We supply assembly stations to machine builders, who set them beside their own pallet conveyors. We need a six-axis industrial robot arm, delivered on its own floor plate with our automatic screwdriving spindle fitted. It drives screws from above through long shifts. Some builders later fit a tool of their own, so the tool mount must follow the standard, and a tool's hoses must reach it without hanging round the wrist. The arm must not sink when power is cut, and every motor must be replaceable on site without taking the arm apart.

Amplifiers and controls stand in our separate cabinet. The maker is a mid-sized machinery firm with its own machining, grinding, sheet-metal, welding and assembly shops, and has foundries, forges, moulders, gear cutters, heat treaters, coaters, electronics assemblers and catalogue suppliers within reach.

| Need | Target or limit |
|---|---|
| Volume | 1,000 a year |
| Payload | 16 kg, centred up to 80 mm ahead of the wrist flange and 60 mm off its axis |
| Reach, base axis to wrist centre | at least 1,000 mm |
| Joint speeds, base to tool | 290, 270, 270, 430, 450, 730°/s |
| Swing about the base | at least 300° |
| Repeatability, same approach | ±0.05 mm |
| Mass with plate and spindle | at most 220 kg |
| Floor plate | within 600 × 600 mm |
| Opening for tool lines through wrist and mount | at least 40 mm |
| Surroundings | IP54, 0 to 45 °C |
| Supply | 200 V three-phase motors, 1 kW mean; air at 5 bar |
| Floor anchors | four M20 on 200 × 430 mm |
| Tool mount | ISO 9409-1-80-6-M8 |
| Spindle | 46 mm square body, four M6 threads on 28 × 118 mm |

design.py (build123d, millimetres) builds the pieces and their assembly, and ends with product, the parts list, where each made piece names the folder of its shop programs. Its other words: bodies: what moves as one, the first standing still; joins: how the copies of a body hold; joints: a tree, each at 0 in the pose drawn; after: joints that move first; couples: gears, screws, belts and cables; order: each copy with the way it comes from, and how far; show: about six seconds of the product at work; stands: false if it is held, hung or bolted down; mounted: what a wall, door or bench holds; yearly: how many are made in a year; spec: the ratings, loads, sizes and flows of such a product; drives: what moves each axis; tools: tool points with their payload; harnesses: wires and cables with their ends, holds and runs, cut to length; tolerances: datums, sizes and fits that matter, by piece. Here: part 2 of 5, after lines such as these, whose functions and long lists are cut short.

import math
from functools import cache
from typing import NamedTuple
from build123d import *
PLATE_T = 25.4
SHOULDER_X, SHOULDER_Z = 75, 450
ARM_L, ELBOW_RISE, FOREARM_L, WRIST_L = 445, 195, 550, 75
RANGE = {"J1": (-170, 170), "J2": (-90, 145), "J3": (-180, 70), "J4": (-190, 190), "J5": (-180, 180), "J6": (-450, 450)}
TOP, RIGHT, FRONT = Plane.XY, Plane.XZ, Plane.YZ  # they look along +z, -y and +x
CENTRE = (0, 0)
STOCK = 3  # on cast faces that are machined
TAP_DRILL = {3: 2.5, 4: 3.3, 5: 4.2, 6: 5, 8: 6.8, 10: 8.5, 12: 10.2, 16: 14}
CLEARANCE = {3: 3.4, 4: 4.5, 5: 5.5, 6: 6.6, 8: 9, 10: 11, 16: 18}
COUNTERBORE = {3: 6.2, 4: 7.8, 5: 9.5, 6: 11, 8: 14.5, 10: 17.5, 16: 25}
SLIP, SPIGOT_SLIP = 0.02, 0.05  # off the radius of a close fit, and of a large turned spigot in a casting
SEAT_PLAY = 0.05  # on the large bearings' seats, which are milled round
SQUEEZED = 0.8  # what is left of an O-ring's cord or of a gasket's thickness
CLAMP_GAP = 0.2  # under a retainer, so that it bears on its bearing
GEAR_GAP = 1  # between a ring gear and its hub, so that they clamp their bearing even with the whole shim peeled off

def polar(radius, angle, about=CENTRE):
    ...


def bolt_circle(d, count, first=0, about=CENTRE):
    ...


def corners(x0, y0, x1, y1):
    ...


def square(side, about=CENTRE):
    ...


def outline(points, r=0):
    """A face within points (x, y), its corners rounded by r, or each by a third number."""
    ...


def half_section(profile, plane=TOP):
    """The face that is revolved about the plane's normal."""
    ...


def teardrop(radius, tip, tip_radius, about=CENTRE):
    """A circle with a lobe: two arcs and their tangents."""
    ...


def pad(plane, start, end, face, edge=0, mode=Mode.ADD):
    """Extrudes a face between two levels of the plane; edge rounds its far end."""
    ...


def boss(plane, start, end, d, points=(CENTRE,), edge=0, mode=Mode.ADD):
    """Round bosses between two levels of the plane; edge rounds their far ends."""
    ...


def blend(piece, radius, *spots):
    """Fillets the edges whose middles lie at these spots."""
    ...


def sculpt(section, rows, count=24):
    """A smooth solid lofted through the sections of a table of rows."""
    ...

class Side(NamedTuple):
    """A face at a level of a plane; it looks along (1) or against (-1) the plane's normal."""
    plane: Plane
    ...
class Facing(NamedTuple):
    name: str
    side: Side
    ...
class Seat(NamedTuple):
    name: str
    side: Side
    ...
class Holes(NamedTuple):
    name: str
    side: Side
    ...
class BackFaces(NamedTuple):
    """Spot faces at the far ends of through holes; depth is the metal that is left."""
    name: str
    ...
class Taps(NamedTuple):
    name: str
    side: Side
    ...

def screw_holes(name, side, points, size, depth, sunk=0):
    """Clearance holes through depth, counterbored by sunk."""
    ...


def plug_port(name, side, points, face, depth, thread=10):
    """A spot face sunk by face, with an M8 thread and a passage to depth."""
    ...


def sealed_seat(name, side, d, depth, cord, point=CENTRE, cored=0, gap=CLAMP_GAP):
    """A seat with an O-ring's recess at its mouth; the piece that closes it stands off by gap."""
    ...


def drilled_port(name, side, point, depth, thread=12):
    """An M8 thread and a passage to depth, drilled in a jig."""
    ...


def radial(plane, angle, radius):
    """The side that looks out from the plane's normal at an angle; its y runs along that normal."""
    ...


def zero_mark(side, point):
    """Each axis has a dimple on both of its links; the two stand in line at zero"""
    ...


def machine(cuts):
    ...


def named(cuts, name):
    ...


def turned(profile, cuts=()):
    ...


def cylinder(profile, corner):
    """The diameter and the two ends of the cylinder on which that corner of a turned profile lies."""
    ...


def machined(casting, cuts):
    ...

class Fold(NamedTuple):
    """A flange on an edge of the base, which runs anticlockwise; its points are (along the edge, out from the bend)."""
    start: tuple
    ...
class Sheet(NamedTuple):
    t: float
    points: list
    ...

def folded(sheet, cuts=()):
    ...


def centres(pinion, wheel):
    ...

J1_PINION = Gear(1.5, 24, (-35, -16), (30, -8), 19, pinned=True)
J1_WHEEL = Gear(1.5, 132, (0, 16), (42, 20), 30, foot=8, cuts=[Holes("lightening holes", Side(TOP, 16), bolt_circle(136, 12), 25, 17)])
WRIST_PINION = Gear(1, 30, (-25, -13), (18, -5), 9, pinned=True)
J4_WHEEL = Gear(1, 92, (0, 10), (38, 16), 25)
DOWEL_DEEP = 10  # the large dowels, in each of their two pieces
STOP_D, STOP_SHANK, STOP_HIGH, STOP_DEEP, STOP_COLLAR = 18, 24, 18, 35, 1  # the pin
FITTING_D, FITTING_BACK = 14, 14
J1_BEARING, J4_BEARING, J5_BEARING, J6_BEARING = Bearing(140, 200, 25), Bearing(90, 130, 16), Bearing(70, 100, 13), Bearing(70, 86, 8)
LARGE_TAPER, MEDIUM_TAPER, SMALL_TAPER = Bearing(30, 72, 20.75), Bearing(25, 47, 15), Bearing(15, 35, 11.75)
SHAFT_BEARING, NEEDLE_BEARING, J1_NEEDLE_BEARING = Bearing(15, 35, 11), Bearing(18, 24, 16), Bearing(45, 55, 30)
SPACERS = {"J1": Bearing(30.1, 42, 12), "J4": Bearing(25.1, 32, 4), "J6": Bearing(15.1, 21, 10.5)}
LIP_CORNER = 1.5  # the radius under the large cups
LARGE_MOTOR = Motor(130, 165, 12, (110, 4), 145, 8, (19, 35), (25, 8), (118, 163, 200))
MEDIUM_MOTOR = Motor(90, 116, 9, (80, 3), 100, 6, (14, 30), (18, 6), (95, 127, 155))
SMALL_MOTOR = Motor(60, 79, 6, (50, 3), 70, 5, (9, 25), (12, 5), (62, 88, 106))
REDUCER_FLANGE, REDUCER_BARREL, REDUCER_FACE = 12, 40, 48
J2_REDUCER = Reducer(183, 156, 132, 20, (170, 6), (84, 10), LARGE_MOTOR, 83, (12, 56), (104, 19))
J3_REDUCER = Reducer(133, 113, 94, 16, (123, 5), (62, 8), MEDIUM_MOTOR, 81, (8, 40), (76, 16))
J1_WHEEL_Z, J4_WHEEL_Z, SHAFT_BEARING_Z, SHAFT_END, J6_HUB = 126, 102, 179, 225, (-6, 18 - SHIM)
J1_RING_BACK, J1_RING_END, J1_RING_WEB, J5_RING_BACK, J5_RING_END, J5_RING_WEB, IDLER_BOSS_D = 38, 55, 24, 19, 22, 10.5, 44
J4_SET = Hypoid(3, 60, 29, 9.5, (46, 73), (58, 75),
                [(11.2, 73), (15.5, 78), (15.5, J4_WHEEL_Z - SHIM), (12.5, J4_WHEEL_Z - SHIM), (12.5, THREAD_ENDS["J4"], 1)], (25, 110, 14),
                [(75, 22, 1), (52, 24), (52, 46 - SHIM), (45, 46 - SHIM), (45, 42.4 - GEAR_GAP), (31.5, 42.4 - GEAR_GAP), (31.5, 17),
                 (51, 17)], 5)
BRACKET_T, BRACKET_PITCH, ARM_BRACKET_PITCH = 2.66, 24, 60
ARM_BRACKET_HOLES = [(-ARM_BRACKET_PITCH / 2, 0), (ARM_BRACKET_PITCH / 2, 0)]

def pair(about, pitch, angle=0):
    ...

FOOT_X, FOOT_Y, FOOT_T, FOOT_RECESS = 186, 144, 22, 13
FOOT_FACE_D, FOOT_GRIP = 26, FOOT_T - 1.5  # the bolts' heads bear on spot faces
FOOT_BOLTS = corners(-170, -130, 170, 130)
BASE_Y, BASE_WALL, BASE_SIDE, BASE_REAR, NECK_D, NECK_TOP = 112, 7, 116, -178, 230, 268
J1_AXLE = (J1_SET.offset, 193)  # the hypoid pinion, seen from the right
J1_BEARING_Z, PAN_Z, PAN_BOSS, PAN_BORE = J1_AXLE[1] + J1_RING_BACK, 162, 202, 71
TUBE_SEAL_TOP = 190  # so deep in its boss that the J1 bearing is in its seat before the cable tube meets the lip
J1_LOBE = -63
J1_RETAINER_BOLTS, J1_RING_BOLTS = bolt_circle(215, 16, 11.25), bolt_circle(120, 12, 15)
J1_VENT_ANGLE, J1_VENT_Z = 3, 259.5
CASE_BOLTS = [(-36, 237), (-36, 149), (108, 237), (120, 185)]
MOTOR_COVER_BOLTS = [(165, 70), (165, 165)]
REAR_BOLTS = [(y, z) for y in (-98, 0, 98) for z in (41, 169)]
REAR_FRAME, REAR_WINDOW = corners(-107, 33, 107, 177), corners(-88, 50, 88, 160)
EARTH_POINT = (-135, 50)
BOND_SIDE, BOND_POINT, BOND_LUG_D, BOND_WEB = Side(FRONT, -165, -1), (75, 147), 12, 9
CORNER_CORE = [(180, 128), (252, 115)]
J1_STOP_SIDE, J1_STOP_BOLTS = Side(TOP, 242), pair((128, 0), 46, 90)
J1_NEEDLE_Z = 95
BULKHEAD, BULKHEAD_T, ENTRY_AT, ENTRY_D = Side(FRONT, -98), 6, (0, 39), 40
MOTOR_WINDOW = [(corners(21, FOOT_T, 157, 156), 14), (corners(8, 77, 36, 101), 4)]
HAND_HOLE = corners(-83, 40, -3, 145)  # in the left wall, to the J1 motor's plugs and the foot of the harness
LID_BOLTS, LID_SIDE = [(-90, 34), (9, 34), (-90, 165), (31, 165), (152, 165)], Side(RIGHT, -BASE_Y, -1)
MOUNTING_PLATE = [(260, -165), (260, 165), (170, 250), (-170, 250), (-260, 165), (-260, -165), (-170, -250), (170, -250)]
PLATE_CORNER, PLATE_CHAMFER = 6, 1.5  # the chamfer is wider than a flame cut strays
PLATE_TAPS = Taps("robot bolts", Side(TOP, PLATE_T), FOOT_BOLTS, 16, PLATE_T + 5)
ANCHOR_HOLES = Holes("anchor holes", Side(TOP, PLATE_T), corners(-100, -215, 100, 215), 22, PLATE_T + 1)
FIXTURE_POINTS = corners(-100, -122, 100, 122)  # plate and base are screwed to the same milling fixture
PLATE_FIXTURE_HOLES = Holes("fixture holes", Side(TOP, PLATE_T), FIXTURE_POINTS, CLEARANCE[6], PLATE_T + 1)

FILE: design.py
def make_mounting_plate():
    with BuildPart() as plate:
        pad(TOP, 0, PLATE_T, outline(MOUNTING_PLATE, PLATE_CORNER))
        machine([ANCHOR_HOLES])
        chamfer(plate.edges().filter_by(TOP), PLATE_CHAMFER)
        machine([PLATE_TAPS, PLATE_FIXTURE_HOLES])
    return plate.part


BASE_RIGHT, BASE_LEFT, BASE_BACK = Side(RIGHT, BASE_SIDE), Side(RIGHT, -BASE_SIDE, -1), Side(FRONT, BASE_REAR, -1)
BASE_FIXTURE_HOLES = Holes("fixture holes", Side(TOP, FOOT_RECESS, -1), FIXTURE_POINTS, 6, 12, angle=118)
BASE_CUTS = [
    Facing("sole", Side(TOP, 0, -1), (-FOOT_X - 1, -FOOT_Y - 1, FOOT_X + 1, FOOT_Y + 1)),
    Facing("neck", Side(TOP, NECK_TOP), (-118, -118, 118, 118)),
    *sealed_seat("J1 bearing seat", Side(TOP, NECK_TOP), J1_BEARING.d + SEAT_PLAY, NECK_TOP - J1_BEARING_Z, 1.5, cored=172),
    Seat("tube seal seat", Side(TOP, PAN_BOSS), 80, PAN_BOSS - TUBE_SEAL_TOP + 8, cored=PAN_BORE, lead=1),
    Taps("retainer screws", Side(TOP, NECK_TOP), J1_RETAINER_BOLTS, 6, 16.5),
    *[Seat("face for the optional J1 stop", J1_STOP_SIDE.sunk(-2), 26, 2, point, lead=0) for point in J1_STOP_BOLTS],
    Taps("J1 stop bolts", J1_STOP_SIDE, J1_STOP_BOLTS, 12, 18),
    screw_holes("foot bolts", Side(TOP, 0, -1), FOOT_BOLTS, 16, FOOT_T),
    BackFaces("foot bolts' heads", Side(TOP, 0, -1), FOOT_BOLTS, FOOT_FACE_D, FOOT_GRIP),
    Facing("gear case face", BASE_RIGHT, (-150, 36, 174, 264)),
    Seat("needle bearing seat", BASE_RIGHT, J1_NEEDLE_BEARING.d - 0.02, BASE_SIDE - J1_NEEDLE_Z, J1_AXLE, cored=49),
    Taps("gear case bolts", BASE_RIGHT, CASE_BOLTS, 8, 17),
    Taps("right cover screws", BASE_RIGHT, MOTOR_COVER_BOLTS, 5, 13),
    Taps("earth screw", BASE_RIGHT, [EARTH_POINT], 6, 14),
    Facing("connector face", BASE_BACK, (-109, 32, 109, 178)),
    Taps("connector plate screws", BASE_BACK, REAR_BOLTS, 5, 13),
    Seat("bare face for the earth strap", BOND_SIDE.sunk(-2), 20, 2, BOND_POINT, lead=0),
    Taps("earth strap screw", BOND_SIDE, [BOND_POINT], 6, 10),
]
BASE_JIG_CUTS = [
    Taps("left cover screws", BASE_LEFT, MOTOR_COVER_BOLTS, 5, 13),
    Taps("lid screws", LID_SIDE, LID_BOLTS, 5, BASE_WALL + 2),
    *drilled_port("oil vent", radial(TOP, J1_VENT_ANGLE, NECK_D / 2), (0, J1_VENT_Z), 17, 10),
]


@cache
def cast_base():
    inside = BASE_Y - BASE_WALL
    with BuildPart() as base:
        pad(TOP, -STOCK, FOOT_T, outline(corners(-FOOT_X, -FOOT_Y, FOOT_X, FOOT_Y), 8))
        side = [(-175, 10), (172, 10), (172, 186, 6), (128, 204, 20), (-105, 204, 60), (-175, 184, 4)]
        pad(RIGHT, -BASE_Y, BASE_Y, outline(side), edge=3)
        pad(RIGHT, 40, BASE_SIDE + STOCK, outline([(-75, 45), (171, 45), (171, 184), (136, 198), (122, 261), (-52, 261), (-75, 216)], 6))
        pad(RIGHT, -100, -BASE_SIDE, outline(corners(160, 58, 171, 177), 5))
        pad(FRONT, -170, BASE_REAR - STOCK, outline(REAR_FRAME, 6))
        boss(RIGHT, 100, BASE_SIDE + STOCK, 22, [EARTH_POINT])
        pad(TOP, 190, J1_STOP_SIDE.level + 2, outline(corners(90, -40, 144, 40), 5), edge=3)
        room = [(-159, 14, 6), (164, 14, 6), (164, 180, 6), (126, 197, 14), (-104, 197, 50), (-167, 178, 6), (-167, 42, 20)]
        pad(RIGHT, inside, -inside, outline(room), edge=4, mode=Mode.SUBTRACT)
        revolve(half_section([(0, PAN_Z), (96, PAN_Z, 6), (96, 190), (103, 199), (109, 199), (NECK_D / 2, 234),
                              (NECK_D / 2, NECK_TOP + STOCK), (0, NECK_TOP + STOCK)]), Axis.Z)
        pad(FRONT, BULKHEAD.level - BULKHEAD_T, BULKHEAD.level, outline(corners(-inside - 1, 12, inside + 1, 198)))
        boss(FRONT, BULKHEAD.level - BULKHEAD_T, BULKHEAD.level, ENTRY_D, [ENTRY_AT], mode=Mode.SUBTRACT)
        boss(RIGHT, inside + 1, 94, 18, [EARTH_POINT], edge=3)
        boss(RIGHT, 58, inside + 1, 62, [J1_AXLE])
        loft([Pos(0, 0, z) * outline([(74, -inside), (front, -inside), (front, -48), (105, -48), (91, -71), (74, -89)], 4)
              for z, front in CORNER_CORE], mode=Mode.SUBTRACT)
        boss(RIGHT, inside + 1, 90, 20, CASE_BOLTS[1::2])
        pad(RIGHT, inside + 1, 90, Pos(*CASE_BOLTS[2]) * outline([(-10, -10, 9), (14, -10), (14, 17), (-10, 17)]))
        oil_pan = [(0, PAN_Z - 1), (41, PAN_Z - 1), (38.5, PAN_Z + 3), (PAN_BORE / 2, PAN_BOSS - 12), (PAN_BORE / 2, PAN_BOSS), (45, PAN_BOSS),
                   (45, 169, 2), (89, 169, 4), (89, 198), (101, 208), (101, 214), (93, 220), (93, J1_BEARING_Z + STOCK),
                   (97, J1_BEARING_Z + STOCK), (97, 290), (0, 290)]
        revolve(half_section(oil_pan), Axis.Z, mode=Mode.SUBTRACT)
        boss(RIGHT, J1_NEEDLE_Z - 2, inside + 1, 70, [J1_AXLE])
        boss(RIGHT, 62, 130, 49, [J1_AXLE], mode=Mode.SUBTRACT)
        pad(TOP, 180, 214, outline(corners(112, -31, 135, 31), 6), edge=4, mode=Mode.SUBTRACT)
        pad(TOP, 180, 235, outline(corners(113, -11, 134, 11), 6), edge=4, mode=Mode.SUBTRACT)
        pad(FRONT, 155, 180, outline(corners(-60, 52, 60, 165), 14), mode=Mode.SUBTRACT)
        pad(FRONT, -160, -190, outline(REAR_WINDOW, 10), mode=Mode.SUBTRACT)
        boss(FRONT, BOND_SIDE.level - 2, BOND_SIDE.level + 16, BOND_LUG_D, [BOND_POINT])
        web = corners(BOND_POINT[0], BOND_POINT[1] - BOND_WEB / 2, inside + 1, BOND_POINT[1] + BOND_WEB / 2)
        pad(FRONT, BOND_SIDE.level - 2, BOND_SIDE.level + 16, outline(web))
        pad(TOP, -STOCK, 15, outline(corners(-92, -100, 155, 100), 14), mode=Mode.SUBTRACT)
        pad(TOP, -STOCK, 7, outline(corners(-160, -96, -80, 96), 14), edge=3, mode=Mode.SUBTRACT)
        pad(TOP, -STOCK, 5, outline(corners(-50, 90, -30, FOOT_Y + 1)), mode=Mode.SUBTRACT)  # drain
        for y0, y1 in ((-132, -110), (110, 132)):
            pad(TOP, -STOCK, FOOT_RECESS, outline(corners(-148, y0, 148, y1), 8), edge=4, mode=Mode.SUBTRACT)
        blend(base, 3, (-109, 0, 203), (0, BASE_Y, FOOT_T), (-75, -BASE_Y, 126), (-146, -BASE_Y, 50))
        for way in (1, -1):  # the motor's flange lies in the right window, and the motor is drawn out through the left one
            for points, radius in MOTOR_WINDOW:
                pad(RIGHT, way * 100, way * 125, outline(points, radius), mode=Mode.SUBTRACT)
        pad(RIGHT, -100, -125, outline(HAND_HOLE, 20), mode=Mode.SUBTRACT)
    return base.part


def make_base():
    return machined(cast_base(), [BASE_FIXTURE_HOLES, *BASE_CUTS, *BASE_JIG_CUTS])


MOTOR_LID = Sheet(2.66, [(*corner, 6) for corner in corners(-97, 26.5, 159, 172)], [(CLEARANCE[5], LID_BOLTS)])
ENTRY_HOLES = {"Arm": ((-6, 0), 15.6), "J1": ((11, 0), 7.8)}


def make_j1_motor_lid():
    return folded(MOTOR_LID)


def make_cable_entry_seal():
    """It is folded round its bundles once they are laid, pushed in from the terminals' side, and potted; its slits lie shut"""
    r = ENTRY_D / 2
    holes = [Holes(name, Side(TOP, 3), [spot], d, 14) for name, (spot, d) in ENTRY_HOLES.items()]
    return turned([(0, -9), (r, -9, 1), (r, 0), (r + 3, 0), (r + 3, 3, 1), (0, 3)], holes)


# Gear case and cover lie round the hypoid pinion's axis; their z counts outward from the J1 axis.
CASE_FLOOR, CASE_RIM, COVER_TOP, COVER_R, COVER_FLAT = 130, 158, 204, 127, 114
LOBE = polar(centres(J1_PINION, J1_WHEEL), J1_LOBE)
COVER_BOLTS = [polar(115, 22.5 + 45 * k) for k in range(-1, 6)] + [polar(36, J1_LOBE, LOBE)]
COVER_DOWELS, THROUGH_BOLTS = pair(CENTRE, 230), [COVER_BOLTS[k] for k in (1, 4, 5)]
CASE_BACK = Side(TOP, BASE_SIDE, -1)
GEAR_CASE_CUTS = [
    Facing("rim", Side(TOP, CASE_RIM), (-129, -155, 129, 117)),
    screw_holes("base bolts", Side(TOP, CASE_FLOOR), [(x - J1_AXLE[0], z - J1_AXLE[1]) for x, z in CASE_BOLTS], 8, 17, 7),
    Taps("cover screws", Side(TOP, CASE_RIM), COVER_BOLTS, 8, 16),
    Holes("fixture holes", Side(TOP, CASE_RIM), THROUGH_BOLTS, TAP_DRILL[8], 34),
    Holes("dowels", Side(TOP, CASE_RIM), COVER_DOWELS, 5, 6, reamed=True),
    Facing("back", CASE_BACK, (-129, -172, 129, 117)),
    LARGE_MOTOR.seat(CASE_BACK, LOBE, cored=44),
    Seat("needle bearing pilot", CASE_BACK, J1_NEEDLE_BEARING.d, J1_NEEDLE_Z + J1_NEEDLE_BEARING.width + 0.5 - BASE_SIDE, cored=48),
    Taps("motor screws", CASE_BACK, LARGE_MOTOR.bolts(LOBE), 8, 17),
]
GEAR_CASE_JIG_CUTS = drilled_port("oil outlet", Side(FRONT, LOBE[0] + 68), (-84, 131), 44)


@cache
def cast_j1_gear_case():
    top = CASE_RIM + STOCK
    with BuildPart() as case:
        pad(TOP, BASE_SIDE - STOCK, top, teardrop(COVER_R, LOBE, 49))
        pad(TOP, BASE_SIDE - STOCK, 140, outline(corners(LOBE[0] - 73, LOBE[1] - 65, LOBE[0] + 68, -30), 12), edge=4)
        pad(TOP, 100, top, outline(corners(-80, COVER_FLAT, 80, 140)), mode=Mode.SUBTRACT)
        for relief in (corners(-140, -120, -91, 120), [(92, 22), (121.5, 22), (121.5, -50), (140, -50), (140, 120), (92, 120)]):
            pad(TOP, 100, BASE_SIDE + 10, outline(relief, 6), mode=Mode.SUBTRACT)
        pad(TOP, top, CASE_FLOOR, teardrop(104, LOBE, 26), edge=3, mode=Mode.SUBTRACT)
        boss(TOP, 100, top, 48, mode=Mode.SUBTRACT)
        boss(TOP, 100, top, 44, [LOBE], mode=Mode.SUBTRACT)
    return case.part


def make_j1_gear_case():
    return machined(cast_j1_gear_case(), GEAR_CASE_CUTS + GEAR_CASE_JIG_CUTS)


def taper_stack(start, bearing, axis):
    """Where the spacer, the outer bearing and the nut begin, if the inner bearing begins at start."""
    return start + bearing.width, start + bearing.width + SPACERS[axis].width, start + 2 * bearing.width + SPACERS[axis].width


# Two steep taper bearings take the pinion's thrust, 10.5 kN at rated and 25 kN at peak torque, which shears the lip between
# their cups with 9 MPa and bends it with 16
J1_SPACER_Z, J1_OUTER_Z, J1_NUT_Z = taper_stack(J1_WHEEL_Z + J1_WHEEL.foot + J1_WHEEL.hub[1], LARGE_TAPER, "J1")
CAP_BOLTS, FILLER = bolt_circle(100, 4, 0), (-17, 89)
COVER_INSIDE, COVER_OUTSIDE = Side(TOP, CASE_RIM, -1), Side(TOP, COVER_TOP)
GEAR_COVER_CUTS = [
    Facing("joint face", COVER_INSIDE, (-129, -155, 129, 117)),
    Seat("inner bearing seat", COVER_INSIDE.sunk(1), LARGE_TAPER.d, J1_SPACER_Z - CASE_RIM - 1, cored=54, lead=0, corner=LIP_CORNER),
    Seat("shaft hole", Side(TOP, J1_SPACER_Z, -1), 61, SPACERS["J1"].width + 1, cored=54, lead=0),
    Holes("dowels", COVER_INSIDE, COVER_DOWELS, 5, 24, reamed=True),
    screw_holes("cover screws", COVER_INSIDE, COVER_BOLTS, 8, 8),
    Facing("cap face", COVER_OUTSIDE, (-70, -70, 70, 70)),
    Seat("outer bearing seat", COVER_OUTSIDE, LARGE_TAPER.d, COVER_TOP - J1_OUTER_Z, cored=54, corner=LIP_CORNER),
    Holes("screw heads", Side(TOP, CASE_RIM + 28), COVER_BOLTS, CLEARANCE[8], 20.1, COUNTERBORE[8], 20),
    Taps("cap screws", COVER_OUTSIDE, CAP_BOLTS, 5, 10),
    Holes("plug face", Side(TOP, CASE_RIM + 28), [LOBE], 6.8, 18, 14.5, 4),
    Taps("oil plug", Side(TOP, CASE_RIM + 24), [LOBE], 8, 15),
    *plug_port("oil inlet", Side(TOP, CASE_RIM + 39), [FILLER], 8.5, 25, 15),
]


@cache
def cast_j1_gear_cover():
    """Its levels count from the joint face."""
    top = COVER_TOP + STOCK - CASE_RIM
    with BuildPart() as cover:
        steps = [(-STOCK, COVER_R, 49), (9, COVER_R - 0.5, 48.5), (26, 109, 33)]
        loft([Pos(0, 0, z) * teardrop(r, LOBE, tip) for z, r, tip in steps], ruled=True)
        revolve(half_section([(0, 26), (108, 26), (60, top), (0, top)]), Axis.Z)
        pad(FRONT, -80, 80, outline([(COVER_FLAT + 1, -10), (140, -10), (140, 30), (COVER_FLAT - 1, 30)]), mode=Mode.SUBTRACT)
        loft([Pos(0, 0, z) * teardrop(r, LOBE, tip) for z, r, tip in ((-4, 104.5, 26), (6, 104, 25.5))], mode=Mode.SUBTRACT)
        revolve(half_section([(45, 5), (103, 5), (101, 19), (72, 30), (60, 30), (47, 30, 3)]), Axis.Z, mode=Mode.SUBTRACT)
        revolve(half_section([(0, 1), (44.5, 1), (45, 7), (0, 7)]), Axis.Z)
        with Locations((*FILLER, 24.5)):
            Cone(8, 9, 10)
        with Locations((*LOBE, 8)):
            Cone(12, 10, 8, mode=Mode.SUBTRACT)
        with Locations((0, 0, 25)):
            Cone(27, 29, 50, mode=Mode.SUBTRACT)
    return Pos(0, 0, CASE_RIM) * cover.part


def make_j1_gear_cover():
    return machined(cast_j1_gear_cover(), GEAR_COVER_CUTS)


BEARING_CAP = [(0, 14.5), (25, 14.5), (33, 6), (33, 0), (65, 0), (65, 4), (33, 19), (0, 19)]
BEARING_CAP_CUTS = [screw_holes("screws", Side(TOP, 14), CAP_BOLTS, 5, 14, 10)]


def make_j1_bearing_cap():
    return turned(BEARING_CAP, BEARING_CAP_CUTS)


J1_TOP = J1_BEARING_Z + J1_BEARING.width
# The retainer's z counts from the neck's top, the hub's from its shoulder on the bearing.
J1_NOSE, J1_SEAL_Z = J1_TOP - NECK_TOP, -5
J1_RETAINER = [(92.5, J1_NOSE), (100 - SPIGOT_SLIP, J1_NOSE, 0.5), (100 - SPIGOT_SLIP, CLAMP_GAP), (NECK_D / 2, CLAMP_GAP, 0.5),
               (NECK_D / 2, 12, 1), (101, 12), (101, 26, 1), (91, 26, 0.5), (91, 13), (90, 11), (90, J1_SEAL_Z), (86, J1_SEAL_Z),
               (86, J1_NOSE + 1), (92.5, J1_NOSE + 1)]
J1_RETAINER_CUTS = [screw_holes("screws", Side(TOP, 12), J1_RETAINER_BOLTS, 6, 12, 6.5)]
J1_RETAINER_JIG_CUTS = [Holes("oil vent", radial(TOP, J1_VENT_ANGLE, 100), [(0, J1_VENT_Z - NECK_TOP)], 3, 15, angle=118),
                        zero_mark(radial(TOP, 0, 101), (0, 21))]
HUB_FLANGE, HUB_TOP, J1_HUB_END = 39, 58, J1_AXLE[1] + J1_RING_END + GEAR_GAP - J1_TOP
TURRET_BOLTS = bolt_circle(172, 12)  # from below, with their heads on the steel hub
TURRET_DOWEL = [polar(80, -45)]
TUBE_FLANGE_R = 33
J1_HUB = [(50, J1_HUB_END, 0.5), (70, J1_HUB_END, 0.5), (70, 0), (77.5, 0, 1), (77.5, HUB_FLANGE), (100, HUB_FLANGE, 1), (100, 44), (96, 48),
          (96, HUB_TOP), (40 - SPIGOT_SLIP, HUB_TOP), (40 - SPIGOT_SLIP, HUB_TOP + 3.7, 0.5), (TUBE_FLANGE_R + 0.1, HUB_TOP + 3.7),
          (TUBE_FLANGE_R + 0.1, HUB_TOP + 1), (31.05, HUB_TOP + 1, 0.5), (31.05, 45), (50, 37)]
J1_HUB_CUTS = [Taps("ring gear bolts", Side(TOP, J1_HUB_END, -1), J1_RING_BOLTS, 8, 15),
               screw_holes("turret bolts", Side(TOP, HUB_FLANGE, -1), TURRET_BOLTS, 8, HUB_TOP - HUB_FLANGE, 8.5),
               Holes("turret dowel", Side(TOP, HUB_TOP), TURRET_DOWEL, 12, DOWEL_DEEP, reamed=True)]
J1_HUB_MARK = zero_mark(radial(TOP, 0, 100), (0, 42))
J1_SEAL_TRACK, J1_JOURNAL = cylinder(J1_HUB, 3), cylinder(J1_HUB, 1)
# These bolts clamp the bearing's inner ring between gear and hub, and pass 2100 N m by friction
J1_RING_HOLES = screw_holes("bolts", Side(TOP, J1_RING_WEB, -1), J1_RING_BOLTS, 8, J1_RING_END - J1_RING_WEB, 9)
CABLE_TUBE = [(28.5, -160, 0.5), (31, -160, 1.5, 4), (31, -10.1), (29.85, -10.1), (29.85, -7.9), (31, -7.9), (31, -3), (TUBE_FLANGE_R, -3),
              (TUBE_FLANGE_R, 0, 0.3), (28.5, 0, 1)]  # J1 and J4; a cone leads it into its lip seal
TUBE_SEAL_TRACK = cylinder(CABLE_TUBE, 1)


def make_j1_retainer():
    return turned(J1_RETAINER, J1_RETAINER_CUTS + J1_RETAINER_JIG_CUTS)


def make_j1_hub():
    return turned(J1_HUB, [*J1_HUB_CUTS, J1_HUB_MARK])


def make_cable_tube():
    return turned(CABLE_TUBE)


# The sheet cover in front of the J1 motor leans forward; its base is the front, seen from inside.
MOTOR_COVER_PLACE = Pos(178, 0, 45) * Rot(0, 6, 0) * Plane(CENTRE, x_dir=(0, -1, 0), z_dir=(-1, 0, 0)).location
COVER_HALF, COVER_HIGH = BASE_SIDE - 2, 141
MOTOR_COVER = Sheet(
    1.9, [(-COVER_HALF, 0), (COVER_HALF, 0), (COVER_HALF, COVER_HIGH - 2), (COVER_HALF - 2, COVER_HIGH), (2 - COVER_HALF, COVER_HIGH),
           (-COVER_HALF, COVER_HIGH - 2)],
    folds=[Fold((COVER_HALF, 0), (COVER_HALF, COVER_HIGH - 2), 90, [(0, 0), (139, 0), (143, 3), (149.5, 30.5, 3), (0, 15.5, 3)]),
           Fold((-COVER_HALF, COVER_HIGH - 2), (-COVER_HALF, 0), 90, [(0, 0), (139, 0), (139, 15.5, 3), (-10.5, 30.5, 3), (-4, 3)]),
           Fold((COVER_HALF - 2, COVER_HIGH), (2 - COVER_HALF, COVER_HIGH), 76, [(0, 0), (224, 0), (224, 47, 3), (0, 47, 3)])])
MOTOR_COVER_SIDES = Plane(MOTOR_COVER_PLACE.inverse() * RIGHT.location)
MOTOR_COVER_CUTS = [Holes("screws", Side(MOTOR_COVER_SIDES, way * (BASE_SIDE + MOTOR_COVER.t), way), MOTOR_COVER_BOLTS, 6, 2)
                    for way in (1, -1)]


def make_j1_motor_cover():
    return folded(MOTOR_COVER, MOTOR_COVER_CUTS)


# The connector plate and what it carries, seen from inside the base
PANEL_T, GASKET_T = 4.76, 1
PANEL = FRONT.offset(BASE_REAR - SQUEEZED * GASKET_T - PANEL_T).location
SOCKET_AT, SIGNAL_AT, BATTERY_AT, BOARD_AT = (-62, 105), (-18, 143), (48, 131), (28, 79)
INLETS = {"Air union": (-3, 115), "Tool socket": (-27, 115)}
SOCKET_BOLTS, BATTERY_BOLTS, BOARD_BOLTS = corners(-16, -51.5, 16, 51.5), pair((0, 8), 74), corners(-46, -21, 46, 21)
SIGNAL_BOLTS = square(19.8)
PLATE_EARTHS = {"socket": (-31, 60), "strap": (6, 153)}  # spots that are kept bare of powder
BOARD_L, BOARD_W, BOARD_T, BOARD_HOLE, STANDOFF_L = 100, 50, 1.6, 3.2, 12
# The board's pins toward the controller, and toward each encoder
SIGNAL_PINS = {"+5V_IN": 1, "GND": 8} | {f"{line}{axis}": first + k for k, axis in enumerate((1, 6, 5, 4, 3, 2))
                                         for line, first in (("PRQ", 2), ("XPRQ", 9))}
ENCODER_PINS = {1: {"+5V": 1, "GND": 2, "VBAT": 3, "PRQ1": 4, "XPRQ1": 5, "SCREEN": 6}} | {
    axis: {"+5V": 2 * axis + 7, "GND": 2 * axis + 8, "VBAT": 2 * axis + 17, f"PRQ{axis}": 2 * axis - 3, f"XPRQ{axis}": 2 * axis - 2,
           "SCREEN": 2 * axis + 18} for axis in range(2, 7)}


def shifted(points, by):
    return [(x + by[0], y + by[1]) for x, y in points]


PANEL_GASKET = Sheet(GASKET_T, [(*corner, 6) for corner in REAR_FRAME], [(CLEARANCE[5], REAR_BOLTS)], slots=[REAR_WINDOW[0] + REAR_WINDOW[2]])
CONNECTOR_PLATE = Sheet(PANEL_T, PANEL_GASKET.points,
                        [*PANEL_GASKET.holes, (20, [BATTERY_AT, SIGNAL_AT]), (FITTING_D + 0.4, list(INLETS.values()))],
                        slots=[(SOCKET_AT[0] - 18, SOCKET_AT[1] - 43, SOCKET_AT[0] + 18, SOCKET_AT[1] + 43)])
CONNECTOR_PLATE_CUTS = [
    Taps("socket and box screws", Side(TOP, PANEL_T), shifted(SOCKET_BOLTS, SOCKET_AT) + shifted(BATTERY_BOLTS, BATTERY_AT), 4, 6.5),
    Taps("signal socket screws", Side(TOP, PANEL_T), shifted(SIGNAL_BOLTS, SIGNAL_AT), 3, 6.5),
    Taps("earth screws", Side(TOP, PANEL_T), list(PLATE_EARTHS.values()), 6, 7.5),
    Holes("stand-offs", Side(TOP, PANEL_T), shifted(BOARD_BOLTS, BOARD_AT), 4.2, 6, reamed=True)]
SOCKET_HOLES = screw_holes("screws", Side(TOP, -4, -1), SOCKET_BOLTS, 4, 4)
SIGNAL_HOLES = screw_holes("screws", Side(TOP, -4, -1), SIGNAL_BOLTS, 3, 4)
BATTERY_HOLES = screw_holes("screws", Side(TOP, -4, -1), BATTERY_BOLTS, 4, 4)


def make_connector_plate():
    return folded(CONNECTOR_PLATE, CONNECTOR_PLATE_CUTS)


def make_connector_plate_gasket():
    return folded(PANEL_GASKET)


def make_signal_socket():
    """M23 flange socket, holes 19.8 square."""
    with BuildPart() as socket:
        pad(TOP, -4, 0, outline(square(26), 3))
        revolve(half_section([(0, -9), (9, -9), (9, -22), (11, -22, 0.6), (11, 0), (9.5, 0), (9.5, 8), (0, 8)]), Axis.Z)
        machine([SIGNAL_HOLES])
    return socket.part


def make_socket():
    """Heavy-duty bulkhead housing of size 16 B, holes 103 x 32."""
    with BuildPart() as socket:
        pad(TOP, -4, 0, outline(corners(-21.5, -56.5, 21.5, 56.5), 4))
        pad(TOP, -4, -28, outline(corners(-21.5, -46.5, 21.5, 46.5), 4))
        pad(TOP, -16, -28, outline(corners(-18, -43, 18, 43), 2), mode=Mode.SUBTRACT)
        pad(TOP, 0, 8, outline(corners(-17, -42, 17, 42), 2))
        machine([SOCKET_HOLES])
    return socket.part


def make_battery_box():
    with BuildPart() as box:
        pad(TOP, -4, 0, outline(corners(-43, 0, 43, 16), 5))
        pad(TOP, 0, -60, outline(square(62), 8), edge=3)
        pad(TOP, 0, 8, outline(corners(-5, -4, 5, 4)))
        machine([BATTERY_HOLES])
    return box.part


def make_backup_board():
    with BuildPart() as board:
        pad(TOP, 0, BOARD_T, outline(corners(-BOARD_L / 2, -BOARD_W / 2, BOARD_L / 2, BOARD_W / 2)))
        boss(TOP, 0, BOARD_T, BOARD_HOLE, BOARD_BOLTS, mode=Mode.SUBTRACT)
    return board.part


# ---------------------------------------------------------------------------------------------------- turret and J2
SHOULDER = (SHOULDER_X, SHOULDER_Z)
TURRET_SOLE, DECK_TOP, TURRET_FACE, TURRET_BACK, J2_FACE = J1_TOP + HUB_TOP, 350, 70, 22, 72
J2_CARRIER, J2_MOTOR = Side(RIGHT, J2_FACE - REDUCER_FACE), Side(RIGHT, J2_FACE - J2_REDUCER.motor_z, -1)
J2_STOP_R, J2_STOP_ANGLE = 118, 126  # from upright to the faces of the stop blocks
TURRET_WALL = [(-76, 330), (-76, 455, 60), (-42, 518, 80), (20, 552, 90), (106, 552, 90), (186, 500, 70), (209, 450, 90),
               (208, 366, 50), (180, 330, 24)]

TURRET_POCKETS = [[(-66, 414), (-24, 414), (-30, 450), (-20, 505), (-38, 500), (-66, 450)], corners(-66, 356, -8, 382),
                  [(160, 364), (186, 356), (199, 376), (199, 440), (180, 440), (172, 400)]]
TURRET_BRACKET_SIDE, TURRET_BRACKET_AT = Side(RIGHT, 105), (15, 341)
TURRET_TIE_SIDE, TURRET_TIE_AT = Side(RIGHT, 20, -1), (-56, 398)
TURRET_DOG_SIDE, TURRET_MARK_SIDE = Side(FRONT, -105, -1), Side(RIGHT, 78)
MARKS = {"J2": 54, "J3": -165, "J4": 55}  # the angles of the zero marks
TURRET_CUTS = [
    Facing("sole", Side(TOP, TURRET_SOLE, -1), (-98, -98, 98, 98)),
    Seat("hub pilot", Side(TOP, TURRET_SOLE, -1), 80, 4, cored=58),
    Holes("hub dowel", Side(TOP, TURRET_SOLE, -1), TURRET_DOWEL, 12, DOWEL_DEEP + 0.5, reamed=True),
    Taps("hub bolts", Side(TOP, TURRET_SOLE, -1), TURRET_BOLTS, 8, 22),
    *plug_port("grease outlet", Side(TOP, SHOULDER_Z + 85), [(SHOULDER_X, -2.5)], 16.5, 44),
    Seat("carrier seat", J2_CARRIER.sunk(-4), J2_REDUCER.carrier_d, 4, SHOULDER, cored=36, lead=0),
    J2_REDUCER.dowel_hole(J2_CARRIER, SHOULDER),
    Facing("bracket pad", TURRET_BRACKET_SIDE, (-30, 326, 60, DECK_TOP + 1)),
    Taps("bracket screws", TURRET_BRACKET_SIDE, pair(TURRET_BRACKET_AT, ARM_BRACKET_PITCH), 6, 12),
    Facing("motor face", J2_MOTOR, (5, 380, 145, 520)),
    *J2_REDUCER.bolting(J2_MOTOR, SHOULDER, cored=36),
    Taps("motor screws", J2_MOTOR, LARGE_MOTOR.bolts(SHOULDER), 8, 16),
    Seat("tie bracket face", TURRET_TIE_SIDE.sunk(-2), 50, 2, TURRET_TIE_AT, lead=0),
    Taps("tie bracket screws", TURRET_TIE_SIDE, pair(TURRET_TIE_AT, BRACKET_PITCH), 5, 10),
]
TURRET_JIG_CUTS = [Taps("bolts of the optional J1 dog", TURRET_DOG_SIDE, pair((0, 339), 32), 10, 15),
                   zero_mark(TURRET_MARK_SIDE, polar(99, MARKS["J2"], SHOULDER))]


@cache
def cast_turret():
    with BuildPart() as turret:
        pad(RIGHT, TURRET_FACE, TURRET_BACK, outline(TURRET_WALL))
        fillet([edge for group in turret.edges().group_by(Axis.Y)[::2] for edge in group], 6)
        revolve(half_section([(0, TURRET_SOLE - STOCK), (96, TURRET_SOLE - STOCK), (96, 322), (103, 329), (103, DECK_TOP, 4),
                              (0, DECK_TOP)]), Axis.Z)
        loft([RIGHT.offset(level) * outline(square(side, SHOULDER), r) for level, side, r in ((24, 186, 80), (-5, 138, 18))])
        pad(RIGHT, 0, J2_MOTOR.level - STOCK, outline(square(134, SHOULDER), 16))
        pad(RIGHT, 30, -4, outline(corners(38, 340, 98, 390)))
        pad(TOP, 330, 344, outline([(-60, -78), (-118, -72, 8), (-122, -40, 8), (-80, -20)]), edge=3)  # transport lug
        pad(FRONT, -70, -86, outline(corners(-66, 419, -34, 459), 6), edge=3)
        pad(RIGHT, 60, TURRET_BRACKET_SIDE.level + STOCK, outline(corners(-25, 330, 55, DECK_TOP), 3))
        pad(RIGHT, 60, 79, outline([(70, 331), (150, 331), (172, 362), (150, 372), (124, 349), (70, 349)], 4), edge=3)
        pad(RIGHT, 50, 84, outline(corners(132, 326, 158, 341), 3), edge=2)
        pad(RIGHT, 50, 84, outline(corners(80, 326, 94, 348), 3), edge=2)
        pad(RIGHT, 60, TURRET_MARK_SIDE.level, Pos(*SHOULDER) * Rot(0, 0, MARKS["J2"]) * outline(corners(95, -7, 103, 7), 2), edge=1)
        pad(RIGHT, 30, TURRET_TIE_SIDE.level - 2, outline(corners(-75, 388, -37, 408), 4))
        for way in (1, -1):
            block = Pos(*SHOULDER) * Rot(0, 0, 90 - way * J2_STOP_ANGLE) * outline(corners(102, -way * 22, 134, 0), 3)
            pad(RIGHT, 60, 88, block, edge=2)
        for pocket in TURRET_POCKETS:
            pad(RIGHT, 21, 58, outline(pocket, 7), edge=5, mode=Mode.SUBTRACT)
        boss(RIGHT, 100, 50, 188, [SHOULDER], mode=Mode.SUBTRACT)
        boss(RIGHT, 60, J2_CARRIER.level + 4, 166, [SHOULDER], edge=3, mode=Mode.SUBTRACT)
        boss(RIGHT, -20, 5, 98, [SHOULDER], mode=Mode.SUBTRACT)
        boss(RIGHT, 0, 40, 36, [SHOULDER], mode=Mode.SUBTRACT)
        revolve(half_section([(0, 300), (29, 300), (29, 336), (33, 345), (33, DECK_TOP + 2), (18, 372), (0, 372)]), Axis.Z,
                mode=Mode.SUBTRACT)
        blend(turret, 6, (6, -22, 519))
        blend(turret, 3, (-19, -50, SHOULDER_Z), (-87, -54, 344))
        pad(FRONT, -88, TURRET_DOG_SIDE.level, outline(corners(-27, 328, 27, 349), 3), edge=1.5)
    return turret.part


def make_turret():
    return machined(cast_turret(), TURRET_CUTS + TURRET_JIG_CUTS)


TURRET_BRACKET = Sheet(
    BRACKET_T, [(-38, 7, 5), (-38, -6, 5), (-8, -9), (-8, -11), (38, -11), (38, 7, 5)], [(CLEARANCE[6], ARM_BRACKET_HOLES)],
    [Fold((-8, -11), (38, -11), 90, [(0, 0), (46, 0), (46, 47, 4), (0, 27, 4)], [(16, 17, 32, 22)])], radius=4)


def make_turret_cable_bracket():
    return folded(TURRET_BRACKET)


# -------------------------------------------------------------------------------------------------------- lower arm
J3_FACE, ARM_WALL, ELBOW_AXIS = 109, 8, (0, ARM_L)
# z; back and front (x); inner and outer face (out from the arm's plane); the crease (x)
ARM_ROWS = [(-92, -6, 24, 100, 116, 8), (-86, -26, 44, 98, 130, 8), (-70, -52, 68, 97, 146, 10), (-45, -72, 88, 97, 161, 14),
            (0, -85, 101, 97, 180, 10), (45, -91, 88, 97, 191, -2), (88, -99, 59, 99, 198, -13), (125, -104, 35, 102, 202, -23),
            (170, -108, 17, 106, 204, -32), (235, -110, 7, 110, 205, -41), (290, -109, 9, 112, 204, -44),
            (340, -107, 20, 113, 202, -43), (378, -103, 37, 113, 198, -39), (416, -95, 60, 113, 193, -36),
            (450, -84, 72, 113, 186, -32), (480, -70, 64, 113, 173, -26), (503, -46, 44, 113, 156, -16),
            (515, -24, 23, 113, 140, -8), (519, -10, 9, 114, 128, -3)]
ARM_ROOM = [(-30, -30, 50, 112, 150, 10)] + [
    (z, back + ARM_WALL, front - ARM_WALL - 1, inner + ARM_WALL, outer - ARM_WALL, crease + 4)
    for z, back, front, inner, outer, crease in ARM_ROWS[4:15]] + [(478, -48, 44, 125, 160, -20)]
CORE_HOLES, CORE_PLUG_D = [(-50, 190), (-50, 295)], 68
J2_BUFFER, J3_STOP_R = polar(J2_STOP_R, 90 + sum(RANGE["J2"]) / 2), 82
J3_STOP_RIB = (-81, -169)  # the angles between which it lies, about the elbow
ARM_J2, ARM_J3, ARM_PLUGS = Side(RIGHT, J2_FACE, -1), Side(RIGHT, J3_FACE, -1), Side(RIGHT, 106, -1)
ARM_RECESS, ARM_BUFFER = Side(RIGHT, 171), Side(RIGHT, 90.5, -1)
J2_FLOOR, J3_FLOOR, J3_CAP = ARM_J2.sunk(J2_REDUCER.seat_depth), ARM_J3.sunk(J3_REDUCER.seat_depth), (75, 8)
# The faces of the two pairs of cable bosses on the arm's back; x runs up the arm.
ARM_TIES = [Side(Plane(Pos(x, -172, z) * Rot(0, lean - 90, 0)), 0) for x, z, lean in ((-88, 144, -8), (-99, 318, 4))]
# A vise grips under each hub: on the first pad, and on pins that are cast on the others and drilled off
ARM_GRIP_PADS = [(103, (-116, 0)), (-87, (-116, 0)), (74, (-133, ARM_L)), (-87, (-133, ARM_L))]
ARM_PIN_CUTS = [Holes("gripping pin", Side(FRONT, x + math.copysign(29, x), math.copysign(1, x)), [spot], 13, 29.5, angle=118)
                for x, spot in ARM_GRIP_PADS[1:]]
ARM_JIG_CUTS = [
    *[Taps("cable bracket screws", side, ARM_BRACKET_HOLES, 6, 12) for side in ARM_TIES],
    # Grease goes in behind each reducer, through its planets and discs, and out under its motor
    *drilled_port("J2 grease inlet", Side(FRONT, -85, -1), ARM_GRIP_PADS[1][1], 32),
    *drilled_port("J3 grease inlet", Side(FRONT, -85, -1), ARM_GRIP_PADS[3][1], 42),
    zero_mark(radial(RIGHT, MARKS["J2"], 93), (0, 82)),
    zero_mark(radial(RIGHT.shift_origin((0, 0, ARM_L)), MARKS["J3"], 84), (0, 95)),
]
ARM_CUTS = [
    Facing("J2 face", ARM_J2, (-95, -95, 95, 95)),
    Seat("J2 reducer seat", ARM_J2, J2_REDUCER.barrel_d, J2_REDUCER.seat_depth, lead=1),
    Holes("J2 grease way", J2_FLOOR, [(-56, 0)], 8, 26.5),
    Taps("J2 reducer bolts", ARM_J2, J2_REDUCER.case_holes.points, 6, 15),
    Seat("J3 face", ARM_J3.sunk(-STOCK), 142, STOCK, ELBOW_AXIS, cored=106, lead=0),
    Seat("J3 reducer seat", ARM_J3, J3_REDUCER.barrel_d, J3_REDUCER.seat_depth, ELBOW_AXIS),
    Seat("end cap seat", J3_FLOOR, *J3_CAP, ELBOW_AXIS, cored=70),
    Holes("J3 grease way", J3_FLOOR, [(-44, ARM_L)], 5, 8),
    Taps("J3 reducer bolts", ARM_J3, shifted(J3_REDUCER.case_holes.points, ELBOW_AXIS), 5, 10),
    *[Seat("core plug seat", ARM_PLUGS, CORE_PLUG_D, 7, point, cored=58, lead=0, above=3) for point in CORE_HOLES],
    Seat("stop face", ARM_BUFFER.sunk(-2), 44, 2, J2_BUFFER, lead=0),
    Holes("stop pin", ARM_BUFFER, [J2_BUFFER], STOP_SHANK, STOP_DEEP + 0.5, reamed=True),
    Seat("outer core plug seat", Side(RIGHT, 158, -1), CORE_PLUG_D, 14, ELBOW_AXIS, cored=58, lead=0),
]


def arm_section(z, back, front, inner, outer, crease, shoulder=0.42):
    wide, deep = front - back, outer - inner
    return [(back, -inner, z, 0.08), (back, -inner - shoulder * deep, z, 0.2), (crease, -outer, z, 0.05),
            (front - 0.22 * wide, -outer, z, 0.7), (front, -inner - 0.4 * deep, z, 0.7), (front, -inner, z, 0.08)]


def arm_room_section(*row):
    """The core's shoulder lies further in, so that the slanted back is as thick as the other walls and feeds them."""
    return arm_section(*row, shoulder=0.36)


@cache
def cast_lower_arm():
    with BuildPart() as room:
        add(sculpt(arm_room_section, ARM_ROOM))
        boss(RIGHT, J2_FACE, 137, 150, [ELBOW_AXIS], mode=Mode.SUBTRACT)
        boss(RIGHT, 158, 220, 84, [ELBOW_AXIS], mode=Mode.SUBTRACT)
        boss(RIGHT, 100, 123, 80, CORE_HOLES, mode=Mode.SUBTRACT)
        boss(RIGHT, 100, 139, 42, [J2_BUFFER], mode=Mode.SUBTRACT)
        for (_, (y, z)), end in zip(ARM_GRIP_PADS[1::2], (-46, -30)):  # round the grease ways
            pad(FRONT, -100, end, outline(corners(y - 10, z - 10, -90, z + 10), 8), mode=Mode.SUBTRACT)
    rib = [[polar(r, angle, ELBOW_AXIS) for angle in (J3_STOP_RIB[0], sum(J3_STOP_RIB) / 2, J3_STOP_RIB[1])] for r in (73, 84)]
    eye = Face(Wire([Edge.make_three_point_arc((-40, 0), (0, 25), (40, 0)), Edge.make_three_point_arc((40, 0), (0, -22), (-40, 0))]))
    with BuildPart() as arm:
        add(sculpt(arm_section, ARM_ROWS, 44))
        boss(RIGHT, J2_FACE - STOCK, 104, 186, edge=6)
        boss(RIGHT, J3_FACE - STOCK, 120, 136, [ELBOW_AXIS])
        boss(RIGHT, 120, ARM_PLUGS.level, 78, CORE_HOLES, edge=2)
        boss(RIGHT, 110, ARM_BUFFER.level - 2, 40, [J2_BUFFER])
        pad(RIGHT, 120, 90, Face(Wire([Edge.make_three_point_arc(*rib[0]), Edge.make_line(rib[0][2], rib[1][2]),
                                       Edge.make_three_point_arc(*rib[1]), Edge.make_line(rib[1][0], rib[0][0])])))
        for side in ARM_TIES:
            boss(side.plane, -34, 0, 22, ARM_BRACKET_HOLES)
        for x, spot in ARM_GRIP_PADS:
            boss(FRONT, x - math.copysign(8, x), x, 17, [spot], edge=1)
        pad(FRONT, -68, -93, outline(corners(-123, 453, -114, 470), 3), edge=2)
        pad(FRONT, -62, -93, outline(corners(-174, 178, -164, 284), 4), edge=3)
        add(room.part, mode=Mode.SUBTRACT)
        boss(RIGHT, 60, J2_FACE + 18, 150, mode=Mode.SUBTRACT)
        boss(RIGHT, 100, J3_FACE + 14, 107, [ELBOW_AXIS], mode=Mode.SUBTRACT)
        boss(RIGHT, 100, 158, 70, [ELBOW_AXIS], mode=Mode.SUBTRACT)
        boss(RIGHT, 100, 130, 58, CORE_HOLES, mode=Mode.SUBTRACT)
        recess = [(0, 150), (29, 150), (29, ARM_RECESS.level), (35, ARM_RECESS.level), (37.5, 200), (0, 200)]
        revolve(half_section(recess, RIGHT.shift_origin((0, 0, ARM_L))), Axis((0, 0, ARM_L), (0, 1, 0)), mode=Mode.SUBTRACT)
        pad(Plane(Pos(27, -152, -44) * Rot(118, 0, 0)), 0, 30, eye, mode=Mode.SUBTRACT)
    return arm.part


def make_lower_arm():
    return machined(cast_lower_arm(), ARM_CUTS + ARM_PIN_CUTS + ARM_JIG_CUTS)


CORE_PLUG = [(0, 0), (CORE_PLUG_D / 2 + 0.045, 0, 0.5), (CORE_PLUG_D / 2 + 0.045, 6, 0.5), (0, 6)]  # pressed in wet with sealant


def make_core_plug():
    return turned(CORE_PLUG)


# ----------------------------------------------------------------------------------------------------- elbow and J4
J4_PLANE = FRONT.shift_origin((0, 0, ELBOW_RISE))
J4_AXIS = Axis(J4_PLANE.origin, J4_PLANE.z_dir)
ELBOW_FRONT, ELBOW_REAR = Side(J4_PLANE, 92), Side(J4_PLANE, -40, -1)
J3_CARRIER, J3_MOTOR = Side(RIGHT, J3_FACE - REDUCER_FACE), Side(RIGHT, J3_FACE - J3_REDUCER.motor_z, -1)
J4_BEARING_X, J4_PINION_X, J4_SLANT, J4_LOBE = 73, 27, 30, 54
# The J4 drive's plane looks out along the hypoid pinion, down to the left.
J4_DRIVE = Plane(Pos(J4_PINION_X, 0, ELBOW_RISE) * Rot(-90 - J4_SLANT, 0, 0) * Pos(0, -J4_SET.offset, 0))
J4_MOTOR = polar(centres(WRIST_PINION, J4_WHEEL), J4_LOBE)
CARTRIDGE_Z, CARTRIDGE_TOP = 116, 164
CARTRIDGE_BOLTS = [polar(60, J4_LOBE + angle) for angle in (62, 140, 220, 298)]
CARTRIDGE_DOWELS = [polar(60, J4_LOBE + angle) for angle in (100, 260)]
ELBOW_PLATE = [(-37, 150), (-37, 80, 6), (-70, 78, 8), (-77, 0, 60), (-62, -58, 50), (5, -80, 70), (72, -58, 60), (95, 0, 40),
               (82, 56, 30), (82, 150)]
ELBOW_PADS, ELBOW_BUFFER, CARTRIDGE_SEAT = Side(RIGHT, 70), Side(RIGHT, 84), Side(J4_DRIVE, CARTRIDGE_Z)
ELBOW_BRACKET_SIDE, ELBOW_BRACKET_AT = Side(FRONT, 92), (-42, 80)
ELBOW_TIE_SIDE, ELBOW_TIE_AT = Side(FRONT, -39, -1), (22, 76)
OUTLET_AT, OUTLET_PITCH, OUTLET_SLANT = (101.5, -32), 18, 90 - J4_SLANT  # where air and signals for the tool come out
ELBOW_CUTS = [
    Seat("carrier seat", J3_CARRIER.sunk(-4), J3_REDUCER.carrier_d, 4, cored=30, lead=0),
    J3_REDUCER.dowel_hole(J3_CARRIER),
    Seat("stop face", ELBOW_BUFFER.sunk(-2), 40, 2, (J3_STOP_R, 0), lead=0, above=30),
    Holes("stop pin", ELBOW_BUFFER, [(J3_STOP_R, 0)], STOP_SHANK, STOP_DEEP + 0.5, reamed=True),
    Taps("equipment threads", ELBOW_PADS, [(66, 110), (66, 85), (66, 38)], 8, 12),
    Facing("rear face", ELBOW_REAR, (-96, -96, 118, 114)),
    Taps("outlet bracket screws", ELBOW_REAR, pair(OUTLET_AT, OUTLET_PITCH, OUTLET_SLANT), 5, 8.7),
    Seat("rear cover pilot", ELBOW_REAR, 160, 8, cored=155, lead=1),
    Taps("rear cover screws", ELBOW_REAR, bolt_circle(174, 8), 5, 10),
    Seat("tie bracket face", ELBOW_TIE_SIDE.sunk(-2), 44, 2, ELBOW_TIE_AT, lead=0),
    Taps("tie bracket screws", ELBOW_TIE_SIDE, pair(ELBOW_TIE_AT, BRACKET_PITCH), 5, 10),
    Seat("front face", ELBOW_FRONT.sunk(-STOCK), 176, STOCK, cored=120, lead=0, above=12),
    *sealed_seat("J4 bearing seat", ELBOW_FRONT, J4_BEARING.d + SEAT_PLAY, ELBOW_FRONT.level - J4_BEARING_X, 1.5, cored=120),
    *plug_port("grease outlet", Side(FRONT, -78, -1), [(-38.6, 22)], 5, 50),
    Taps("retainer screws", ELBOW_FRONT, bolt_circle(146, 8, 22.5), 5, 12),
    Seat("bracket face", ELBOW_BRACKET_SIDE.sunk(-2), 46, 2, ELBOW_BRACKET_AT, lead=0),
    Taps("bracket screws", ELBOW_BRACKET_SIDE, pair(ELBOW_BRACKET_AT, BRACKET_PITCH), 5, 10),
    Seat("motor face", J3_MOTOR.sunk(-STOCK), 120, STOCK, cored=70, lead=0),
    *J3_REDUCER.bolting(J3_MOTOR, cored=30),
    Taps("motor screws", J3_MOTOR, MEDIUM_MOTOR.bolts(), 6, 13),
    Facing("cartridge face", CARTRIDGE_SEAT, (-68, -68, 80, 93)),
    Taps("cartridge screws", CARTRIDGE_SEAT, CARTRIDGE_BOLTS, 5, 11),
    Holes("cartridge dowels", CARTRIDGE_SEAT, CARTRIDGE_DOWELS, 5, 6, reamed=True),
]
ELBOW_MARKS = [zero_mark(radial(RIGHT, MARKS["J3"], 74.5), (0, 56)), zero_mark(radial(J4_PLANE, MARKS["J4"], 86.5), (0, 85))]


@cache
def cast_elbow_housing():
    rear, front = ELBOW_REAR.level - STOCK, ELBOW_FRONT.level + STOCK
    with BuildPart() as elbow:
        revolve(J4_PLANE * (RIGHT * outline([(0, rear), (93, rear), (102, 42, 110), (83, front), (0, front)])), J4_AXIS)
        crest = [(rear, 30, 111, 64), (26, 30, 111, 68), (44, 20, 98, 60), (86, 8, 82, 40)]  # x, half width, height, half foot
        loft([J4_PLANE.offset(x) * outline([(-foot, 60), (foot, 60), (half, high, 8), (-half, high, 8)])
              for x, half, high, foot in crest], ruled=True)
        pad(RIGHT, J3_MOTOR.level - STOCK, J3_CARRIER.level + 4, outline(ELBOW_PLATE), edge=4)
        pad(FRONT, -36, 81, outline([(-40, 63), (44, 63, 12), (60, 140), (-40, 140)]))
        flare = [(10, 58, 0.75, 26), (94, 66, 1, 42), (CARTRIDGE_Z + STOCK, 66, 1, 42)]
        loft([J4_DRIVE.offset(z) * teardrop(r, (J4_MOTOR[0] * out, J4_MOTOR[1] * out), tip) for z, r, out, tip in flare], ruled=True)
        pad(RIGHT, 60, ELBOW_PADS.level, outline(corners(56, 75, 76, 120), 9), edge=2)
        pad(RIGHT, 60, ELBOW_PADS.level, outline(corners(55, 28, 77, 50), 4), edge=2)
        boss(RIGHT, 36, ELBOW_BUFFER.level + 2, 36, [(J3_STOP_R, 0)])
        pad(RIGHT, 55, 71, outline([(67, 0), (50, -52), (58, -56), (88, -6)], 3), edge=2)
        boss(J4_PLANE, rear, -27, 20, named(ELBOW_CUTS, "outlet bracket screws").points)
        pad(FRONT, 70, ELBOW_BRACKET_SIDE.level + 2, outline(corners(-61, 71, -23, 89), 4))
        pad(FRONT, -25, ELBOW_TIE_SIDE.level - 2, outline(corners(3, 68, 41, 84), 4))
        chamber = [(0, rear), (77.5, rear), (77.5, 62, 4), (60, 62), (60, J4_BEARING_X + STOCK), (62, J4_BEARING_X + STOCK), (62, front),
                   (0, front)]
        revolve(half_section(chamber, J4_PLANE), J4_AXIS, mode=Mode.SUBTRACT)
        pad(J4_DRIVE, 125, 97, teardrop(52, J4_MOTOR, 20), edge=3, mode=Mode.SUBTRACT)
        boss(J4_DRIVE, 50, 100, 38, mode=Mode.SUBTRACT)
        boss(RIGHT, 20, J3_MOTOR.level + 12, 70, mode=Mode.SUBTRACT)
        boss(RIGHT, 20, 70, 30, mode=Mode.SUBTRACT)
        pad(TOP, 55, 104, outline(corners(-22, -24, 68, 22), 12), edge=6, mode=Mode.SUBTRACT)  # cored out
        blend(elbow, 8, (-13, -50, 277), (-13, 50, 277))
        blend(elbow, 3, (-8, -65, 123))
    return elbow.part


def make_elbow_housing():
    return machined(cast_elbow_housing(), ELBOW_CUTS + ELBOW_MARKS)


CARTRIDGE_FACE, J4_MOTOR_FACE = Side(TOP, CARTRIDGE_Z, -1), Side(TOP, CARTRIDGE_Z + 10)
TOWARD_J4_MOTOR = Rot(0, 0, J4_LOBE)
# The J4 pinion overhangs its two bearings on a shaft of 25 to 31, which the peak torque bends with 40 MPa
J4_SPACER_Z, J4_OUTER_Z, J4_NUT_Z = taper_stack(J4_WHEEL_Z + J4_WHEEL.hub[1], MEDIUM_TAPER, "J4")
CARTRIDGE_CUTS = [
    Facing("joint face", CARTRIDGE_FACE, (-68, -68, 80, 93)),
    Seat("inner bearing seat", CARTRIDGE_FACE, MEDIUM_TAPER.d, J4_SPACER_Z - CARTRIDGE_Z),
    Seat("shaft hole", CARTRIDGE_FACE, 41, 24, lead=0),
    Holes("dowels", CARTRIDGE_FACE, CARTRIDGE_DOWELS, 5, 6.5, reamed=True),
    Facing("end face", Side(Plane(TOWARD_J4_MOTOR), CARTRIDGE_TOP), (-38, -38, 38, 38)),
    Seat("outer bearing seat", Side(TOP, CARTRIDGE_TOP), MEDIUM_TAPER.d, CARTRIDGE_TOP - J4_OUTER_Z),
    Facing("motor face", Side(Plane(TOWARD_J4_MOTOR), J4_MOTOR_FACE.level), (30.6, -60, 110.6, 60)),
    SMALL_MOTOR.seat(J4_MOTOR_FACE, J4_MOTOR),
    Seat("pinion hole", J4_MOTOR_FACE, 35, 11, J4_MOTOR, lead=0),
    Taps("motor screws", J4_MOTOR_FACE, SMALL_MOTOR.bolts(J4_MOTOR, J4_LOBE), 5, 12),
    screw_holes("screws", Side(TOP, 142), CARTRIDGE_BOLTS, 5, 26, 19),
]


@cache
def cast_j4_cartridge():
    with BuildPart() as cartridge:
        revolve(half_section([(0, 120), (65, 120), (64.5, 130), (31, CARTRIDGE_TOP + STOCK), (0, CARTRIDGE_TOP + STOCK)]), Axis.Z)
        pad(Plane(TOWARD_J4_MOTOR * RIGHT.location), -70, 70, outline([(30.2, 119), (70, 119), (70, 170), (28.9, 170)]), mode=Mode.SUBTRACT)
        steps = [(CARTRIDGE_Z - STOCK, 66, 42), (J4_MOTOR_FACE.level + STOCK, 65.5, 41.5)]
        loft([Pos(0, 0, z) * teardrop(r, J4_MOTOR, tip) for z, r, tip in steps])
    return cartridge.part


def make_j4_cartridge():
    return machined(cast_j4_cartridge(), CARTRIDGE_CUTS)


def make_end_cap(d, width):
    r, wall = d / 2, 1.5
    return turned([(0, -wall), (r - wall, -wall), (r - wall, -width), (r, -width, 0.5), (r, 0), (0, 0)])


REAR_TIE_AT = (60, 0)
REAR_COVER = [(33, -9), (75, -9, 0.5), (75, -7), (80 - SPIGOT_SLIP, -7, 0.5), (80 - SPIGOT_SLIP, -5), (78.4, -5), (78.4, -2.4),
              (80 - SPIGOT_SLIP, -2.4), (80 - SPIGOT_SLIP, 0), (93, 0), (93, 4, 1), (40, 4, 0.5), (40, -4), (33, -4)]
REAR_COVER_CUTS = [screw_holes("screws", Side(TOP, 4), named(ELBOW_CUTS, "rear cover screws").points, 5, 4),
                   Taps("bracket screws", Side(TOP, 4), pair(REAR_TIE_AT, BRACKET_PITCH), 5, 8.7),
                   Taps("oil plugs", Side(TOP, 4), pair(CENTRE, 132, 90), 8, 16)]
J4_RETAINER = [(59, -3), (65 - SPIGOT_SLIP, -3, 0.5), (65 - SPIGOT_SLIP, 0.2), (81, 0.2, 0.5), (81, 16, 1.5), (62.5, 16, 0.5), (62.5, 4), (59, 4)]
J4_RETAINER_CUTS = [screw_holes("screws", Side(TOP, 16), named(ELBOW_CUTS, "retainer screws").points, 5, 16, 9)]
# The J4 hub's z counts from its shoulder on the bearing.
FOREARM_X = 112
J4_HUB_X, J4_HUB_END = J4_BEARING_X + J4_BEARING.width, -19.6
J4_HUB_TOP = FOREARM_X - J4_HUB_X
J4_CIRCLE = 78
J4_RING_BOLTS = bolt_circle(J4_CIRCLE, 4)
FOREARM_BOLTS = bolt_circle(J4_CIRCLE, 4, 30) + bolt_circle(J4_CIRCLE, 4, 60)  # they stand in oil, so their threads are blind
J4_HUB = [(31.05, J4_HUB_END, 0.5), (45, J4_HUB_END, 0.5), (45, 0), (52.5 - SLIP, 0, 1), (52.5 - SLIP, J4_HUB_TOP, 0.5),
          (TUBE_FLANGE_R + 0.1, J4_HUB_TOP), (TUBE_FLANGE_R + 0.1, J4_HUB_TOP - 3), (31.05, J4_HUB_TOP - 3, 0.5)]
J4_SEAL_TRACK, J4_JOURNAL = cylinder(J4_HUB, 3), cylinder(J4_HUB, 1)
J4_HUB_CUTS = [Taps("ring gear screws", Side(TOP, J4_HUB_END, -1), J4_RING_BOLTS, 6, 12),
               screw_holes("forearm bolts", Side(TOP, J4_HUB_END, -1), FOREARM_BOLTS, 6, J4_HUB_TOP - J4_HUB_END)]
J4_RING_CUTS = [screw_holes(name, Side(TOP, 17, -1), points, 6, 26) for name, points in (("hub", J4_RING_BOLTS), ("forearm", FOREARM_BOLTS))]
